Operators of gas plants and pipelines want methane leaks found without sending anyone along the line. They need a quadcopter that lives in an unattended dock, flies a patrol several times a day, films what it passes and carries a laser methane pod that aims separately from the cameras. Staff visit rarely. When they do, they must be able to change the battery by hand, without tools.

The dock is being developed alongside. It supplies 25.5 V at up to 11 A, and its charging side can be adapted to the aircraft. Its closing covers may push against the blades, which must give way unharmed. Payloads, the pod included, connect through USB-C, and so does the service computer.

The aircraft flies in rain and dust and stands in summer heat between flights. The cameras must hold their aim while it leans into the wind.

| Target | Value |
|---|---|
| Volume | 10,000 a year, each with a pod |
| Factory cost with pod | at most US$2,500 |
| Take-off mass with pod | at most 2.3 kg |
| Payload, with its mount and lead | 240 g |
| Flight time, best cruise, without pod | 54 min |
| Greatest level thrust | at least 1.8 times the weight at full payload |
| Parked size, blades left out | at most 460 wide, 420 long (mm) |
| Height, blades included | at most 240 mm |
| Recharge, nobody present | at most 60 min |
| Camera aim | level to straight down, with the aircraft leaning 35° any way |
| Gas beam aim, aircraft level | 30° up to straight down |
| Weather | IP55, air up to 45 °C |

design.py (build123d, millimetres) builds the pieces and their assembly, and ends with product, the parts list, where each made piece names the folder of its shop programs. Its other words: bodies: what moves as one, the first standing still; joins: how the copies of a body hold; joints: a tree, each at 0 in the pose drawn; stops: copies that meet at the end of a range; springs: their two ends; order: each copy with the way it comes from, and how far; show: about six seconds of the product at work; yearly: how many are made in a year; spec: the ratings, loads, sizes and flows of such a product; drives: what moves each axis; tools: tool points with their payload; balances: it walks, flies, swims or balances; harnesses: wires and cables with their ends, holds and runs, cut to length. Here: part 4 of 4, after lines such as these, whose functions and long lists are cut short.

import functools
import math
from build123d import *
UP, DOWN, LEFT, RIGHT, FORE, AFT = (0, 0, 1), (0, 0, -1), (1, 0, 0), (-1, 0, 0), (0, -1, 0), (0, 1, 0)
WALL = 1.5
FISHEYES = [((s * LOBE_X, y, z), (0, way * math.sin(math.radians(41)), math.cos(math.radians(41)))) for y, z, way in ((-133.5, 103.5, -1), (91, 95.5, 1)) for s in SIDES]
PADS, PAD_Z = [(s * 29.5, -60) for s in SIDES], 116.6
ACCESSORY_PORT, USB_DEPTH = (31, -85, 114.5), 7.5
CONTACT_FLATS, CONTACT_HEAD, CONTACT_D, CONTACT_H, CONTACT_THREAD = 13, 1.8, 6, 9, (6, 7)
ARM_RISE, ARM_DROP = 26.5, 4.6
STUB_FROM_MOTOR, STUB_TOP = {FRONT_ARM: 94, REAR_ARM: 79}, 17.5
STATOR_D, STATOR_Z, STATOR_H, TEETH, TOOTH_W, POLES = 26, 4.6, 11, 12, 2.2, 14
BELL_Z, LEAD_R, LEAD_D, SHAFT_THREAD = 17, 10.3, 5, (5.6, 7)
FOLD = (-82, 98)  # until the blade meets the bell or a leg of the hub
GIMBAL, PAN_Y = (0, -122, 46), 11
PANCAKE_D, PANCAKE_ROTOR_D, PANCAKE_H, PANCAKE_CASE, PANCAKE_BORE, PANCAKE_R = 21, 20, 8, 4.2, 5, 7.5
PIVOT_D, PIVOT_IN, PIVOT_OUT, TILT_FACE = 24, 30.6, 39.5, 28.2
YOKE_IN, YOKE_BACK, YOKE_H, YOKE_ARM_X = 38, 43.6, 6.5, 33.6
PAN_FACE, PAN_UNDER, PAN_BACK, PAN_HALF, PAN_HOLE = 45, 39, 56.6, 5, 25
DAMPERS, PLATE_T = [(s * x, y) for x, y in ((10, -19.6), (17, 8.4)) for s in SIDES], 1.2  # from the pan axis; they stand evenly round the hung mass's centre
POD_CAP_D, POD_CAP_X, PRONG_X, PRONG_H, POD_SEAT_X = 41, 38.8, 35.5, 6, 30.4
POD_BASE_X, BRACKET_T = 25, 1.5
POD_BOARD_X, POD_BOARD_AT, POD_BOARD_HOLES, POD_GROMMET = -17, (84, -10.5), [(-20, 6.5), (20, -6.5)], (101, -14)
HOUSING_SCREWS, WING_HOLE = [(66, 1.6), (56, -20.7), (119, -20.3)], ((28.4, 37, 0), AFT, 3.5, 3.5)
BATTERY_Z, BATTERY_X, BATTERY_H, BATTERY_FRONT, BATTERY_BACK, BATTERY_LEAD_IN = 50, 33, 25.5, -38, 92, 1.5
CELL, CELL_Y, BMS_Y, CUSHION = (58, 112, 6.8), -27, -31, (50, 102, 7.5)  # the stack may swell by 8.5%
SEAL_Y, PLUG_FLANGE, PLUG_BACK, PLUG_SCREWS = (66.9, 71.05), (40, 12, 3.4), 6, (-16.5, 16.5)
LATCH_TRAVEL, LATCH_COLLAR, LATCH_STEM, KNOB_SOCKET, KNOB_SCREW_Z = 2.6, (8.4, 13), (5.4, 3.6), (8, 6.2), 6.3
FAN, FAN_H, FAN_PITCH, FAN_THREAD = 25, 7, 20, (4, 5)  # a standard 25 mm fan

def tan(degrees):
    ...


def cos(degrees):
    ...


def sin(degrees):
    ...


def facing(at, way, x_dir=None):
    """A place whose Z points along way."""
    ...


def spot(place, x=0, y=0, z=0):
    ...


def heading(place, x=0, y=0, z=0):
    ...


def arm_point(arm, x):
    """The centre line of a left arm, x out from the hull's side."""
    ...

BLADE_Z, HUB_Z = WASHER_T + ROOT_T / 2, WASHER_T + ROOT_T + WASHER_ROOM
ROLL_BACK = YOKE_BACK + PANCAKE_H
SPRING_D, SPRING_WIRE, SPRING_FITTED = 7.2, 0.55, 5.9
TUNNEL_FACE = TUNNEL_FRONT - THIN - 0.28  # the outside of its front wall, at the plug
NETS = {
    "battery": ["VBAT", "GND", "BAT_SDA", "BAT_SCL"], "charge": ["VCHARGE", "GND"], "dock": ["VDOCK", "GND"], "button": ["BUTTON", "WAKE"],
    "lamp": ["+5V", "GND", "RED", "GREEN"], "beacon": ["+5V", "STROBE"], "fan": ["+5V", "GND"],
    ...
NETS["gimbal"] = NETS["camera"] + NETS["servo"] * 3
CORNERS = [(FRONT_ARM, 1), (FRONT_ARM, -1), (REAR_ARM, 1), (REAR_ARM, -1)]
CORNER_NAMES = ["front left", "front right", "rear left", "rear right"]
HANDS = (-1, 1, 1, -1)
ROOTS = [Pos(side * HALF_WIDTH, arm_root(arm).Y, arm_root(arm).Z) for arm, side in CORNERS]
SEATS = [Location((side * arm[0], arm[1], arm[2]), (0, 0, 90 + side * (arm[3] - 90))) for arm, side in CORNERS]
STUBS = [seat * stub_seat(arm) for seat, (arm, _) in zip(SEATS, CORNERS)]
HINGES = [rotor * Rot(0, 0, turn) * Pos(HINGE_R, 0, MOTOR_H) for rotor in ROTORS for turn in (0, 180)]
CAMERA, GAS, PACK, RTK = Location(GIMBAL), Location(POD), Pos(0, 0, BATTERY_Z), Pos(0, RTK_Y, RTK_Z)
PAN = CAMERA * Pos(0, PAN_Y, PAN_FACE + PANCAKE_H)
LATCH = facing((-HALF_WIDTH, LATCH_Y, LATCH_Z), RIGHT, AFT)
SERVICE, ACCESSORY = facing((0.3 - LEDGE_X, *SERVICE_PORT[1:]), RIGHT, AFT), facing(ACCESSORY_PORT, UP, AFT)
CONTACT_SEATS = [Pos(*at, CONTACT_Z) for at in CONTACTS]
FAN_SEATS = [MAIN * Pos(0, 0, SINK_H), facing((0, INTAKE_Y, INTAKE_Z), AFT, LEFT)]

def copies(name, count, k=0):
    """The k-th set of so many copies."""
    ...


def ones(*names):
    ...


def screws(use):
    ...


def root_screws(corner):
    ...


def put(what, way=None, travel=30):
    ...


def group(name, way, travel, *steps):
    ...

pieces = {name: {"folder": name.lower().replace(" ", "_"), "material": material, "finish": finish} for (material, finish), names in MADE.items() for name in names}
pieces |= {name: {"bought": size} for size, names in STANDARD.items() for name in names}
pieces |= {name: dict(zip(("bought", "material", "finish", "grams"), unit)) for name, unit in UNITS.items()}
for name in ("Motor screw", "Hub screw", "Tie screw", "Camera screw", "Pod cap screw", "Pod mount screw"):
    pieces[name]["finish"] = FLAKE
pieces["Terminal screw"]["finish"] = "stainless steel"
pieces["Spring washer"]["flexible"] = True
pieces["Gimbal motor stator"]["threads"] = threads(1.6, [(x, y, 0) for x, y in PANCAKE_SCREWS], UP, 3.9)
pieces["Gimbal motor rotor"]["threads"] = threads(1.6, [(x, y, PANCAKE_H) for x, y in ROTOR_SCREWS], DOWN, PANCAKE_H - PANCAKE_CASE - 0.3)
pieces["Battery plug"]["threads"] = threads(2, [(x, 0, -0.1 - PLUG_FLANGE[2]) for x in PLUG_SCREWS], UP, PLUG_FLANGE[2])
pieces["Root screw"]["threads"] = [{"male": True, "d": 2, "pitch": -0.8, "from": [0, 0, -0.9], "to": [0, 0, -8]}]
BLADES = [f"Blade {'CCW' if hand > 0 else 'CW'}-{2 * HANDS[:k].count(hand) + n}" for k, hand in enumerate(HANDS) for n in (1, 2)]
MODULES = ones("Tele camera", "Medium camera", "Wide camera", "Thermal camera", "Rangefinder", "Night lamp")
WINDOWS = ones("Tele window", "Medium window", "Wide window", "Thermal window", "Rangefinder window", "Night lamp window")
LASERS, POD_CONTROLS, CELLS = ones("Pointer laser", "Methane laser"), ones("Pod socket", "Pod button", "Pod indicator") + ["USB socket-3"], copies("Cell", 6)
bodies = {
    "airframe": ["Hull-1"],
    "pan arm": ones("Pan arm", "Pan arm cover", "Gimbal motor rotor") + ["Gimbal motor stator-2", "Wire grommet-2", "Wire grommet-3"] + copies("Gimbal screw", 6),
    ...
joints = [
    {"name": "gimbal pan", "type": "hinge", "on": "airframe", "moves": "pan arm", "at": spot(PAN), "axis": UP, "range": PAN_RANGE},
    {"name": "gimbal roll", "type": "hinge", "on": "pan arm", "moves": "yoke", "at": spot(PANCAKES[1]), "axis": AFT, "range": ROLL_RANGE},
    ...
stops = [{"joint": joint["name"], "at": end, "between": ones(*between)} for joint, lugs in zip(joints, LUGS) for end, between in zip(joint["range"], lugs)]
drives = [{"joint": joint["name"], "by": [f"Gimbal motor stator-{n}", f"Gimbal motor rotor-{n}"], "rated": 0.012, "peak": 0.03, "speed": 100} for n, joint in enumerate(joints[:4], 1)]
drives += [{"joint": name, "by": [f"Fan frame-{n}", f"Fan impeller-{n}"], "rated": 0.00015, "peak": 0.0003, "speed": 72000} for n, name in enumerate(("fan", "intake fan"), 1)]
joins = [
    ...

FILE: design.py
    *[[unit, "Top cover-1", "glue"] for unit in copies("Vision camera", 4) + ["Lamp lens-5", "USB socket-2"]],
    *[[insert_, "Top cover-1", "press"] for insert_ in copies("Insert", 2)],  # knurled, and sunk in hot
    *[[f"Lamp board-{n}", f"Lamp lens-{n}", "glue"] for n in range(1, 5)], ["Beacon board-1", "Lamp lens-5", "glue"],
    ["RTK antenna-1", "Satellite board-1", "solder"], ["Processor-1", "Main board-1", "solder"], ["Thermal pad-1", "Processor-1", "glue"],
    ["USB socket-1", "Hull-1", "glue"], *[[part, "Nose liner-1", "glue"] for part in ["Liner mesh-1"] + copies("Channel plug", 2)],
    ["Port cover-1", "USB socket-1", "press"], ["Port cover-1", "Hull-1", "snap"],
    ["Pod plug-1", "USB socket-2", "press"],  # it pulls out by hand from the socket's own catches
    *[[part, "Pan arm-1", "glue"] for part in ("Pan arm cover-1", "Wire grommet-2", "Wire grommet-3")],
    *[[part, "Yoke-1", "glue"] for part in ["Yoke cover-1", "Wire grommet-1", "Gimbal motor stator-3"] + copies("Pivot cap", 2)], ["Tilt bearing outer-1", "Yoke-1", "press"],
    *[[part, "Camera front shell-1", "glue"] for part in MODULES + WINDOWS + ["Gimbal motor rotor-3", "Camera trunnion-1"]],
    *[[module, "Camera board-1", "solder"] for module in MODULES],  # they plug into soldered sockets
    ["Wire grommet-4", "Damper plate-1", "glue"], ["Cable bush-1", "Camera trunnion-1", "glue"], ["Cable bush-2", "Pod trunnion-1", "glue"], *[[mesh, "Hull-1", "glue"] for mesh in copies("Vent mesh", 2)],
    ["Tilt bearing inner-1", "Camera trunnion-1", "press"], ["Tilt bearing inner-2", "Pod trunnion-1", "press"],
    *[[part, "Pod front shell-1", "glue"] for part in ["Gimbal motor rotor-4", "Tilt bearing outer-2"] + copies("Laser window", 2)],
    *[[part, "Optical block-1", "glue"] for part in LASERS + ["Band filter-1", "Receiver lens-1"]],
    *[[part, "Sensor board-1", "solder"] for part in LASERS + ["Photodiode-1"]],
    *[[part, "Pod board-1", "solder"] for part in POD_CONTROLS],
    *[[cell_, under, "glue"] for cell_, under in zip(CELLS, ["Battery tray-1"] + CELLS)],
    *[[part, "Battery board-1", "solder"] for part in CELLS + ["Battery socket-1"]],  # the cells' tabs are welded to soldered nickel lands
    ["Battery lid-1", "Battery tray-1", "weld"], ["Power button-1", "Battery tray-1", "glue"], ["Cell cushion-1", "Cell-6", "glue"],
]
arm_steps, propeller_steps = [], []
for k, (name, (arm, side)) in enumerate(zip(CORNER_NAMES, CORNERS)):
    own = lambda piece: f"{piece}-{k + 1}"
    arm_copy, inners, outers = f"{name.capitalize()} arm-1", copies("Motor bearing inner", 2, k), copies("Motor bearing outer", 2, k)
    pins, washers, springs, blades = copies("Blade pin", 2, k), copies("Blade washer", 2, k), copies("Spring washer", 2, k), BLADES[2 * k:2 * k + 2]
    bodies[f"{name} rotor"] = [own(piece) for piece in ("Motor bell", "Magnet rotor", "Motor shaft", "Shaft washer", "Shaft screw", "Propeller hub")] + inners + pins + washers + springs + copies("Hub screw", 2, k)
    joints.append({"name": f"{name} rotor", "type": "hinge", "on": "airframe", "moves": f"{name} rotor", "at": spot(SEATS[k]), "axis": UP})
    drives.append({"joint": f"{name} rotor", "by": [own("Motor stator"), own("Magnet rotor")], "rated": 0.14, "peak": 0.3, "speed": 37800})
    for n, blade_copy in enumerate(blades):
        bodies[f"{name} blade {n + 1}"] = [blade_copy]
        joints.append({"name": f"{name} fold {n + 1}", "type": "hinge", "on": f"{name} rotor", "moves": f"{name} blade {n + 1}", "at": spot(HINGES[2 * k + n], z=BLADE_Z), "axis": UP,
                       "range": sorted(HANDS[k] * angle for angle in FOLD), "holds_by": "load"})
    # The outer rings are a light press, the inner a slip fit, all with retaining compound; the thrust goes into the base's lip
    joins += [[ring_, own("Motor base"), "press"] for ring_ in outers] + [[ring_, own("Motor shaft"), "glue"] for ring_ in inners] + [[pin_, own("Propeller hub"), "press"] for pin_ in pins]
    joins += [[own("Motor stator"), own("Motor base"), "glue"], [own("Magnet rotor"), own("Motor bell"), "glue"], [own("Motor shaft"), own("Motor bell"), "press"],
              [own("Aerial stub"), arm_copy, "glue"], [own("Aerial"), own("Aerial stub"), "glue"], [own("Lamp lens"), own("Tip cap"), "glue"]]
    joins += [[washer, pin_, "press"] for washer, pin_ in zip(washers, pins)]
    joins += [[own("Shaft screw"), own("Motor shaft"), "glue"], *[[screw_, own("Motor bell"), "glue"] for screw_ in copies("Hub screw", 2, k)]]  # threadlocker
    arm_steps += group(
        f"{name} arm", (side, 0, 0), 30, put(arm_copy),
        *group(f"{name} motor", UP, 30, put(own("Motor base")), put([outers[1], inners[1]], DOWN), put(own("Bearing spacer"), DOWN), put([outers[0], inners[0]], DOWN), put(own("Motor stator"), UP),
               *group(f"{name} bell", UP, 30, put(own("Motor bell")), put(own("Motor shaft"), UP), put(own("Magnet rotor"), DOWN)),
               put(own("Shaft washer"), DOWN), put(own("Shaft screw"), DOWN)),
        put(copies("Motor screw", 4, k), DOWN),
        *group(f"{name} aerial", UP, 20, put(own("Aerial stub")), put(own("Aerial"), DOWN)),
        *group(f"{name} lamp", DOWN, 20, put(own("Tip cap")), put(own("Lamp lens"), UP), put(own("Lamp board"), UP)),
        put(copies("Tip cap screw", 2, k), DOWN)) + [put(root_screws(k), (side, 0, 0), 16)]
    propeller_steps += group(f"{name} propeller", UP, 30, put(own("Propeller hub")), put(pins, UP), put(springs, DOWN), put(blades, DOWN), put(washers, DOWN))
    propeller_steps.append(put(copies("Hub screw", 2, k), UP))

order = [
    put("Hull-1"), put("USB socket-1", RIGHT), put("Latch spring-1", LEFT, 20), put("Latch bolt-1", LEFT, 25), put("Latch knob-1", RIGHT), put("Knob screw-1", DOWN),
    put(copies("Vent mesh", 2), UP, 40), {"put": ["Battery seal-1"], "path": [[0, -1, 0], [0, 0, -70]]},
    *group("tunnel", DOWN, 80, put("Battery tunnel-1"), put("Battery plug-1", AFT), put(copies("Plug screw", 2), FORE)), put(screws("tunnel"), DOWN, 70),
    put("Power board-1", UP, 50), put(screws("power"), UP, 50),
    *group("main board", UP, 50, put("Main board-1"), put("Processor-1", UP), put("Thermal pad-1", UP)),
    put("Heat sink-1", UP, 50), put(copies("Heat sink screw", 4), UP, 50), put(copies("Cross tie", 3), LEFT, 95),
    put(ones("Fan frame", "Fan impeller"), UP, 50), put(copies("Fan screw", 4), UP, 50),
    *arm_steps, put(copies("Tie screw", 3), LEFT, 16), put(copies("Tie screw", 3, 1), RIGHT, 16),
    *group("gimbal", DOWN, 110,
           put("Yoke-1"), put(ones("Tilt bearing outer", "Tilt bearing inner"), RIGHT), put("Camera trunnion-1", LEFT, 15), put("Cable bush-1", RIGHT),
           put("Wire grommet-1", AFT), put(["Gimbal motor stator-2", "Gimbal motor rotor-2"], AFT), put(copies("Gimbal screw", 2, 3), FORE),
           *group("tilt motor", LEFT, 15, put(["Gimbal motor stator-3", "Gimbal motor rotor-3"]), put(copies("Tilt dog screw", 2), RIGHT)),
           *group("camera", FORE, 50, put("Camera front shell-1"), put(WINDOWS, FORE), put(MODULES, AFT, 40), put("Camera board-1", AFT)),
           *group("pan arm", AFT, 70, put("Pan arm-1"), put("Wire grommet-2", FORE), put("Wire grommet-3", UP),
                  put(ones("Gimbal motor stator", "Gimbal motor rotor"), UP), put(copies("Gimbal screw", 3), DOWN)),
           put(copies("Gimbal screw", 3, 1), AFT),
           {"put": ["Camera rear shell-1"], "path": [[0, 13.2, 0], [0, 0, -70]]}, put(copies("Camera screw", 4), AFT, 30),
           put("Yoke cover-1", DOWN, 40), {"put": ["Pan arm cover-1"], "path": [[0.3, 0, 0], [0, 4, -4], [50, 0, 0]]}, put("Pivot cap-1", LEFT), put("Pivot cap-2", RIGHT),
           *group("suspension", UP, 90, put("Nose liner-1"), put(ones("Pan seal", "Liner mesh"), UP, 25), put(copies("Damper", 4), UP, 15), put("Damper plate-1", UP, 15), put("Wire grommet-4", UP)),
           put(copies("Pan motor screw", 4), UP)),
    put(screws("liner"), DOWN, 60), put(screws("recess"), FORE, 80), put(copies("Channel plug", 2), DOWN),
    *group("belly", DOWN, 40, put("Belly cover-1"), put(["Grille mesh-1", "Lamp lens-6"], UP), put(["Vision camera-5", "Vision camera-6"] + copies("Foot pad", 4) + copies("Charging contact", 2), DOWN),
           *group("intake", UP, 40, put("Intake duct-1"), put(["Fan frame-2", "Fan impeller-2"], AFT), put(copies("Intake screw", 4), AFT)),
           *group("belly board", UP, 30, put("Belly board-1"), put("Infrared ranger-1", DOWN)), put(screws("belly board"), UP), put(copies("Terminal screw", 2), UP), put("Belly gasket-1", UP)),
    put(screws("belly"), DOWN), put("Cover gasket-1", UP),
    *group("top", UP, 50, put("Top cover-1"), put(copies("Insert", 2) + ["USB socket-2"], UP), *[put(f"Vision camera-{n}", way, 15) for n, (_, way) in enumerate(FISHEYES, 1)],
           put("Lamp lens-5", DOWN), put("Beacon board-1", DOWN), put("Satellite board-1", UP), put("RTK antenna-1", UP), put("RTK cap-1", UP, 40), put(copies("RTK screw", 3), DOWN)),
    put(screws("cover"), UP, 45), put("Port cover-1", RIGHT),
    *propeller_steps,
    *group("pod", UP, 15,
           put("Pod front shell-1"), put(copies("Laser window", 2), FORE),
           *group("optics", AFT, 50, put("Optical block-1"), put("Receiver lens-1", FORE), put(LASERS + ["Band filter-1"], AFT, 40)), put(screws("block"), AFT, 50),
           *group("detector", AFT, 30, put("Sensor board-1"), put("Photodiode-1", FORE)), put(copies("Sensor board screw", 2), AFT),
           put(["Gimbal motor stator-4", "Gimbal motor rotor-4"], AFT),
           *group("pod idler", AFT, 30, put("Pod trunnion-1"), put("Cable bush-2", LEFT), put(["Tilt bearing outer-2", "Tilt bearing inner-2"], RIGHT)),
           *group("pod back", AFT, 40, put("Pod rear shell-1"), put("Counterweight-1", FORE), put(copies("Weight screw", 2), FORE)), put(screws("pod head"), AFT, 40),
           *group("pod electronics", RIGHT, 50, put("Pod housing right-1"), *group("pod board", LEFT, 40, put("Pod board-1"), put(POD_CONTROLS, RIGHT)), put(screws("pod"), LEFT)),
           put("Pod housing left-1", LEFT, 50), put(screws("pod base"), LEFT, 45), put("Grommet-1", LEFT), put("Pod cap-1", LEFT), put("Pod cap-2", RIGHT),
           put(copies("Pod cap screw", 4), LEFT), put(copies("Pod cap screw", 4, 1), RIGHT), put("Pod bracket-1", DOWN), put(screws("bracket"), DOWN)),
    put(copies("Pod mount screw", 2), UP), put("Pod plug-1", UP, 12),
    *group("battery", AFT, 150, put("Battery tray-1"),
           *group("cell stack", UP, 60, put(CELLS[0]), *[put(cell_, UP) for cell_ in CELLS[1:]], put("Battery board-1", FORE), put("Battery socket-1", FORE)),
           put("Power button-1", AFT), put("Cell cushion-1", UP), put("Battery lid-1", UP, 40)),
]
order[-1]["aside"] = {part: [-LATCH_TRAVEL, 0, 0] for part in bodies["latch"]}

# Wiring: the pod's lead runs outside
# VBAT      22.2 V, 8.6 A in hover, 33 A for seconds: cells > 30 A fuse and the battery board's high-side switches > blade connector > power board (Battery)
# VDOCK     25.5 V 11 A from the dock's charger: charging contacts (Dock) > belly board; dead off the dock
# VCHARGE   25.5 V 11 A: VDOCK behind the belly board's ideal diode > 15 A fuse on the power board (Charge)
# VSYS      VBAT behind a 3 A fuse on the power board: the main board's five converters (Link)
# +12V      2.1 A of 3: gimbal servos and camera board (Gimbal)
# +12V_POD  0.7 A of 3, on only while the pod is plugged in: pod (Accessory port, Pod lead) and its tilt servo (Pod servo)
# +5V       main board: fan (Fan), beacon (Beacon), belly board (Belly) and its fan (Intake fan); power board: arm lamps; pod board: lasers and detector (Pod head)
# +3V3      processor, receiver and compass (Satellite); the other boards make their own
# +3V3_RF   radio (Aerial 1 to 4) and the upper vision cameras, over their coax (Eye 1 to 4)
# Each rotor motor has a three-phase bridge on the power board, limited to 14 A (Arm 1 to 4). The battery's button works its switches (Button).
# The arms drain through their own holes; the silicone that holds their wires also closes the hull round them
# Each servo holds its driver and encoder; the screens of the micro-coax share their plug's ground pin

def on_board(name, reference, out=None, copy=1):
    return {"board": f"{name} board-{copy}", "ref": reference, **({"out": list(out)} if out else {})}


def on_unit(copy, place, at, out, by="lead", **more):
    return {"on": copy, "by": by, "at": spot(place, *at), "out": heading(place, *out), "row": heading(place, 1), **more}


def glued(copy, at, along, by="glue"):
    return {"by": by, "on": copy, "at": list(at), "along": list(along)}


def on_tunnel(x, off):
    return {"tunnel": glued("Battery tunnel-1", (x, TUNNEL_FACE - 0.1 - off, 60), DOWN, "tape")}


def under_cover(*at):
    return {"cover": glued("Top cover-1", at, FORE, "tape")}


def wires(nets, start, end, size="AWG30 PTFE", amps=0.3, first=1):
    colour = lambda net, k: "black" if net == "GND" else "red" if net[0] == "+" or net == "VBAT" else ("white", "yellow", "blue", "green", "grey")[k % 5]
    return [[net, f"{start}.{first + k}", f"{end}.{k + 1}", f"{size} {colour(net, k)}", amps if amps > 3 or colour(net, k) in ("red", "black") else 0.01] for k, net in enumerate(nets)]


def micro_coax(nets, start, end, first):
    return [{"kind": "coax", "d": 0.4, "from": start, "to": end, "cores": [[net, str(pin), str(pin), "grey", 0.01]]} for pin, net in enumerate(nets, 1) if pin >= first]


def lead(name, after, start, end, run, nets=(), holds=None, cable=None, cover=None, **how):
    """A harness with two ends."""
    harness = {"name": name, "after": after, "ends": {"a": start, "b": end}, "holds": holds or {},
               "runs": [{"via": ["a", *run, "b"], **({"cover": cover} if cover else {})}], "wires": wires(nets, "a", "b", **how)}
    return harness | ({"cables": [{"from": "a", "to": "b", **cable}]} if cable else {})


def way(place, *points):
    return [spot(place, *point) for point in points]


COAX = {"kind": "coax", "d": 0.81, "amps": 0.1}
ARM_LEADS, AERIAL_LEADS = ((62, 178), (66, 172)), (228, 138)  # free lengths, front and rear
harnesses = []
for k, ((arm, side), root, seat) in enumerate(zip(CORNERS, ROOTS, SEATS)):
    n, rear = k + 1, k // 2
    handed = lambda *points: [[side * x, y, z] for x, y, z in points]
    in_arm = lambda lift, *stations: [spot(root, side * p.X, p.Y, p.Z + lift) for p in (arm_point(arm, x) for x in stations)]
    *to_root, on_deck = handed((30, 11, 96), (34, 28, 87), (34.5, 46, 81)) if rear else handed((25, -34, 97), (27, -49, 91), (31, -63.5, 81.5))
    harnesses.append({
        "name": f"Arm {n}", "after": f"Motor screw-{4 * n}",
        "ends": {"bridge": on_board("Power", f"J{n + 3}", UP) | {"after": root_screws(k)[-1]}, "lamp": on_board("Lamp", "J1", UP, n),
                 "motor": on_unit(f"Motor stator-{n}", seat, (-LEAD_R, 0, STATOR_Z - 1), DOWN,
                                  pins={str(p): spot(seat, 1.15 * cos(120 * p) - LEAD_R, 1.15 * sin(120 * p), STATOR_Z - 1) for p in (1, 2, 3)})},
        "holds": {"deck": glued("Hull-1", on_deck, (side * 0.15, 1, 0) if rear else (side * 0.6, -0.8, 0)) | {"after": root_screws(k)[-1]},
                  "fork": {"at": spot(seat, -30, 0, -ARM_DROP - 30 * tan(ARM_RISE) - 1), "along": heading(seat, cos(ARM_RISE), 0, sin(ARM_RISE))}},
        "runs": [["bridge", ARM_LEADS[rear][0], *to_root, "deck"], {"via": ["deck", ARM_LEADS[rear][1], *in_arm(0.5, 0), *in_arm(-2, 25, 70, 100), "fork"], "cover": "sleeve"},
                 ["fork", 34, "motor"], ["fork", 40, *way(seat, (-14, 3.8, -12.5), (-3, 2, -9.5)), "lamp"]],
        "wires": wires([f"{phase}{n}" for phase in "UVW"], "bridge", "motor", "AWG20 silicone", 6) + wires(NETS["lamp"][:2] + [f"{net}{n}>{net}" for net in NETS["lamp"][2:]], "bridge", "lamp", amps=0.07, first=4)})
    to_root = handed((30, 60, 86), (37, 59, 86)) if rear else handed((30, 14, 99), (29, -12, 102), (32, -45, 102), (33, -63, 100), (36, -71, 94))
    harnesses.append(lead(f"Aerial {n}", f"Motor screw-{4 * n}", on_board("Main", f"J{8 + n}") | {"after": root_screws(k)[-1], "exit": [side * 0.8, -0.6, 0], "keyed": "numbered label"},
                          on_unit(f"Aerial-{n}", STUBS[k], (0, 0, STUB_TOP - WALL - 12), DOWN), [AERIAL_LEADS[rear], *to_root, *in_arm(5, 0, 25), *in_arm(3, 55)], cable=COAX))
    harnesses.append(lead(f"Eye {n}", "Cover gasket-1", on_board("Main", f"J{12 + n}") | {"exit": [side * 0.8, -0.6, 0], "keyed": "numbered label"}, on_unit(f"Vision camera-{n}", facing(*FISHEYES[k], LEFT), (0, 0, -8), DOWN),
                          [50, *handed((35, 70, 88))] if rear else [142, *handed((34, 31, 92), (25, 0, 101), (24, -40, 101)), "cover", 68, *handed((28, -100, 104), (29, -114, 98))],
                          holds={} if rear else under_cover(side * 22, -75, 112.6), cable=COAX))

CHANNEL_Y, CHANNEL_Z, YOKE_Y = (ROLL_BACK + PAN_BACK) / 2, (PAN_FACE + PAN_UNDER) / 2, (YOKE_IN + YOKE_BACK) / 2
in_yoke = lambda s: way(CAMERA, (s * 24, YOKE_Y, -3.5), (s * 35.5, 30, -1.5), (s * 36.8, 20, 0), (s * 38.2, 10, 0))
harnesses.append({
    "name": "Gimbal", "after": "@camera",
    "ends": {"main": on_board("Main", "J2") | {"after": screws("liner")[0], "fitted_in_place": True}, "camera": on_board("Camera", "J1") | {"fitted_in_place": True},
             "pan": on_unit("Gimbal motor stator-1", PAN * Rot(0, 0, 135), (0, -3.6, 0), UP, "solder", after="Pan motor screw-1"),
             "roll": on_unit("Gimbal motor stator-2", CAMERA, (0, ROLL_BACK, 3.2), (0, 0.9, 0.4), "solder"),
             "tilt": on_unit("Gimbal motor stator-3", CAMERA, (TILT_FACE + PANCAKE_H, 3.6, 0), LEFT, "solder", row=UP)},
    "holds": {"plate": glued("Damper plate-1", spot(PAN, 0, 19, PLATE_T + 2), FORE) | {"after": "Pan motor screw-1"},
              "elbow": glued("Pan arm-1", spot(CAMERA, 0, 44, 25), (0, 1, -1)) | {"after": "Pan arm-1"},
              "fork": {"at": spot(CAMERA, 0, YOKE_BACK + 1, 0), "along": FORE},
              "left": glued("Yoke-1", spot(CAMERA, 16, YOKE_Y, -4), LEFT), "right": glued("Yoke-1", spot(CAMERA, -16, YOKE_Y, -4), RIGHT)},
    "runs": [["main", 128, [3, 10, 99], [6, -20, 103], [0, -60, 103], "plate"], ["pan", 24, spot(PAN, 3.5, 9, 5.5), "plate"],
             ["plate", 75, *way(PAN, (0, 6, 5.5), (0, 0, -1), (0, 0, -7)), *way(CAMERA, (0, PAN_Y + 6, CHANNEL_Z), (0, 26, CHANNEL_Z - 0.7)), "elbow"],
             ["elbow", 27, spot(CAMERA, 3, CHANNEL_Y, 11), "roll"], ["elbow", 38, *way(CAMERA, (-0.5, CHANNEL_Y, 11), (-0.5, CHANNEL_Y, 3), (0, ROLL_BACK - 1, 0)), "fork"],
             ["fork", 20, "left"], ["fork", 20, "right"], ["left", 56, *in_yoke(1), "tilt"],
             ["right", 101, *in_yoke(-1), *way(CAMERA, (-37.6, 2.5, 0), (-33, 0, 0), (-27, 0, 0), (-21, 6, 0), (-15, 12, 0)), "camera"]],
    "cables": micro_coax(NETS["camera"], "main", "camera", 3),
    "wires": wires(NETS["camera"][:2], "main", "camera", "AWG32 PTFE", 0.6)
    + [wire for k, axis in enumerate(("pan", "roll", "tilt")) for wire in wires(NETS["servo"], "main", axis, "AWG32 PTFE", 0.25, 7 + 3 * k)]})

in_prong = lambda s: way(GAS, (s * 32.8, 27, 0), (s * 32.8, 15, 1), (s * 32.7, 7.5, 3.6))
wing_seal = lambda s, housing: {"wing": glued(housing, spot(GAS, s * WING_HOLE[0][0], WING_HOLE[0][1] + WALL), FORE)}  # silicone shuts the hole round the wires
harnesses += [
    lead("Battery", screws("power")[0], on_board("Power", "J1", UP), on_unit("Battery plug-1", PACK, (0, BATTERY_FRONT - PLUG_BACK, 0), FORE, pitch=3.2),
         [90, [13, -41, 97], [20, -48, 88], [20, -50, 72], [8, -54, 56]])
    | {"wires": wires(NETS["battery"], "a", "b", "AWG12 PTFE", 20)[:2] + wires(NETS["battery"], "a", "b")[2:]},
    lead("Link", "Heat sink screw-1", on_board("Power", "J3"), on_board("Main", "J1"), [50, [-9, 5, 98]], NETS["link"], size="AWG28 PTFE", amps=0.7),
    lead("Fan", "Fan screw-1", on_board("Main", "J6") | {"keyed": "its lead reaches only this socket"}, on_unit("Fan frame-1", FAN_SEATS[0], (-6, FAN / 2, 1.5), AFT), [38, [-13, 62, 96], [-21, 59, 97]], NETS["fan"], amps=0.16),
    lead("Intake fan", screws("belly board")[0], on_board("Belly", "J4"), on_unit("Fan frame-2", FAN_SEATS[1], (FAN / 2, 6, 4), LEFT, row=AFT), [70, [17, -42, 16], [9, -20, 15]], NETS["fan"], amps=0.16),
    lead("Service port", "Heat sink screw-1", on_board("Main", "J8"), on_unit("USB socket-1", SERVICE, (0, 0, -USB_DEPTH), DOWN),
         [128, [-22, 30, 99], [-20, 0, 94], [-20, -36, 94], [-26, -47, 80], "tunnel", 30], NETS["service"],
         on_tunnel(-26, 1.2), cover="twisted"),
    {"name": "Dock", "after": screws("belly board")[0],  # the minus lead is too short to reach the plus contact
     "ends": {"board": on_board("Belly", "J2", (0, -0.8, 0.6)),
              "plus": on_unit("Charging contact-1", CONTACT_SEATS[0], (0, 0, CONTACT_H), (-0.6, 0.8, 0), "ring M3", row=UP),
              "minus": on_unit("Charging contact-2", CONTACT_SEATS[1], (0, 0, CONTACT_H), (-0.4, 0.9, 0), "ring M3", row=UP)},
     "runs": [["board", 48, "plus"], ["board", 21, "minus"]],
     "wires": [["VDOCK", "board.1", "plus.1", "AWG14 PTFE red", 11], ["GND", "board.2", "minus.1", "AWG14 PTFE black", 11]]},
    lead("Charge", "Belly gasket-1", on_board("Power", "J2", UP) | {"after": screws("belly")[0]}, on_board("Belly", "J3", (-0.8, 0, 0.6)),
         [70, [-13, -41, 96], [-19, -52, 88], [-19, -50, 74], "tunnel", 150, [-19, -46, 30], [-19, -34, 19], [-22, -8, 17], [-35, 14, 17], [-35, 38, 19]],
         NETS["charge"], on_tunnel(-19, 2.6), cover="twisted", size="AWG14 PTFE", amps=11),
    lead("Belly", "Belly gasket-1", on_board("Main", "J3") | {"after": screws("belly")[0]}, on_board("Belly", "J1"),
         [108, [17, 10, 96], [18, -20, 92], [21, -38, 89], [28, -47, 80], "tunnel", 120, [24, -46, 32], [21, -42, 20], [18, -30, 17], [14, 0, 19.5]], NETS["belly"][:5], on_tunnel(26, 1.6), cover="tape")
    | {"cables": micro_coax(NETS["belly"], "a", "b", 6)},
    lead("Satellite", "Cover gasket-1", on_board("Main", "J4"), on_board("Satellite", "J1"),
         [60, [-4, 71, 95], [-16, 73, 97], [-22, 62, 98], "cover", 44, [-19, 31, 101], [-11, 24, 102], [-2, 29, 103]], NETS["satellite"], under_cover(-17.8, 42, 103.3)),
    lead("Beacon", "Cover gasket-1", on_board("Main", "J7") | {"keyed": "label"}, on_board("Beacon", "J1", DOWN), [130, [25, 45, 98], [24, 28, 99], [20, 5, 94], [6, -22, 97], "cover", 61, [5, -90, 108]], NETS["beacon"],
         under_cover(11, -50, 112), amps=0.05),
    lead("Accessory port", "Cover gasket-1", on_board("Main", "J5"), on_unit("USB socket-2", ACCESSORY, (0, 0, -USB_DEPTH), DOWN),
         [122, [21, 34, 96], [7, 0, 99], "cover", 50, [25, -76, 99]], NETS["accessory"], under_cover(16, -50, 111.5), size="AWG28 PTFE", amps=0.7),
    lead("Pod lead", "@pod electronics", on_board("Pod", "J1") | {"fitted_in_place": True}, on_unit("USB socket-2", ACCESSORY, (7.5, 0, 7), LEFT, "USB-C", drawn="Pod plug-1", row=UP, after="Pod plug-1"),
         [37, "grommet", 54, spot(GAS, 40, POD_GROMMET[0] - 11, POD_GROMMET[1] - 3)], holds={"grommet": {"by": "Grommet-1", "at": spot(GAS, POD_BASE_X - 0.5, *POD_GROMMET), "along": LEFT, "after": "Grommet-1"}},
         cable={"kind": "5x0.08 cable", "d": 2.9, "cores": [[net, str(pin), str(pin), colour, amps] for pin, (net, colour, amps)
                                                            in enumerate(zip(NETS["accessory"], ("red", "black", "white", "green", "blue"), (0.7, 0.7, 0.01, 0.01, 0.01)), 1)]}),
    lead("Pod head", "Pod trunnion-1", on_board("Pod", "J2") | {"fitted_in_place": True}, on_board("Sensor", "J1"),
         [95, *way(GAS, (2, 80, -9), (14, 82, -8), (18, 68, -7), (22, 48, 0)), "wing", 65, *in_prong(1), *way(GAS, (29, 0, 0), (20, 0, 0))], NETS["pod head"], wing_seal(1, "Pod housing left-1"), size="AWG32 PTFE", amps=0.4),
    lead("Pod servo", "@pod back", on_board("Pod", "J3") | {"fitted_in_place": True, "after": "@pod electronics"},
         on_unit("Gimbal motor stator-4", GAS, (-POD_SEAT_X, 0, 3.6), (-0.8, 0.6, 0), "solder", row=UP),
         [48, *way(GAS, (-8, 58, -4), (-22, 48, 0)), "wing", 42, *in_prong(-1)], NETS["pod servo"], wing_seal(-1, "Pod housing right-1"), size="AWG32 PTFE", amps=0.25),
    lead("Button", "Power button-1", on_board("Battery", "J3", FORE), on_unit("Power button-1", PACK, (5, BATTERY_BACK - 3.2, 0), LEFT, row=UP),
         [156, *way(PACK, (28.3, BMS_Y - 3.5, 3), (30.3, BMS_Y + 3, 4), (30.3, 82, 4), (26, 87.5, 4))], NETS["button"]),
]


def spin(turns):
    return {f"{name} rotor": 360 * turns * hand for name, hand in zip(CORNER_NAMES, HANDS)}


product = {
    "name": "Dock quadcopter with laser methane pod",
    "yearly": 10000,
    "pieces": pieces,
    "bodies": bodies,
    "joins": joins,
    "joints": joints,
    "drives": drives,
    "stops": [*stops, {"joint": "latch", "at": 0, "between": ["Latch knob-1", "Hull-1"]}, {"joint": "latch", "at": LATCH_TRAVEL, "between": ["Latch bolt-1", "Hull-1"]},
              {"joint": "battery", "at": 0, "between": ["Battery tray-1", "Battery tunnel-1"]}],
    "springs": [{"copy": "Latch spring-1", "from": ["airframe", spot(LATCH, z=SPRING_FITTED - 7.5)], "to": ["latch", spot(LATCH, z=-7.5)]}],
    "tools": [{"on": "Pod bracket-1", "at": [0, PADS[0][1], PAD_Z], "payload_kg": 0.24}],  # pod, bracket and lead count toward this payload
    "balances": True,
    "harnesses": harnesses,
    "order": order,
    "show": [{"light": True, "move": spin(1), "seconds": 1},
             {"move": {**spin(4), "gimbal tilt": -45, "gimbal pan": 40, "pod tilt": -45}, "seconds": 1.5, "steady": True},
             {"move": {**spin(7), "gimbal tilt": -90, "gimbal pan": -40, "pod tilt": -65}, "seconds": 1.5, "steady": True},
             {"move": {**spin(9), "gimbal tilt": 35, "gimbal pan": 0, "gimbal roll": 30, "pod tilt": 25}, "seconds": 1, "steady": True},
             {"move": {**spin(11), "gimbal tilt": 0, "gimbal roll": -30, "pod tilt": 0}, "seconds": 1, "steady": True},
             {"move": {**spin(12), "gimbal roll": 0}, "seconds": 0.6}],
    "spec": {"grams": 2020,  # 1850 g for the aircraft; the pod's 170 g are an estimate
             "volts": 22.14, "watts": 165, "run_hours": 0.9,  # at best cruise without the pod
             "ip": 55},  # this hull breathes through meshes, and its boards are coated
}
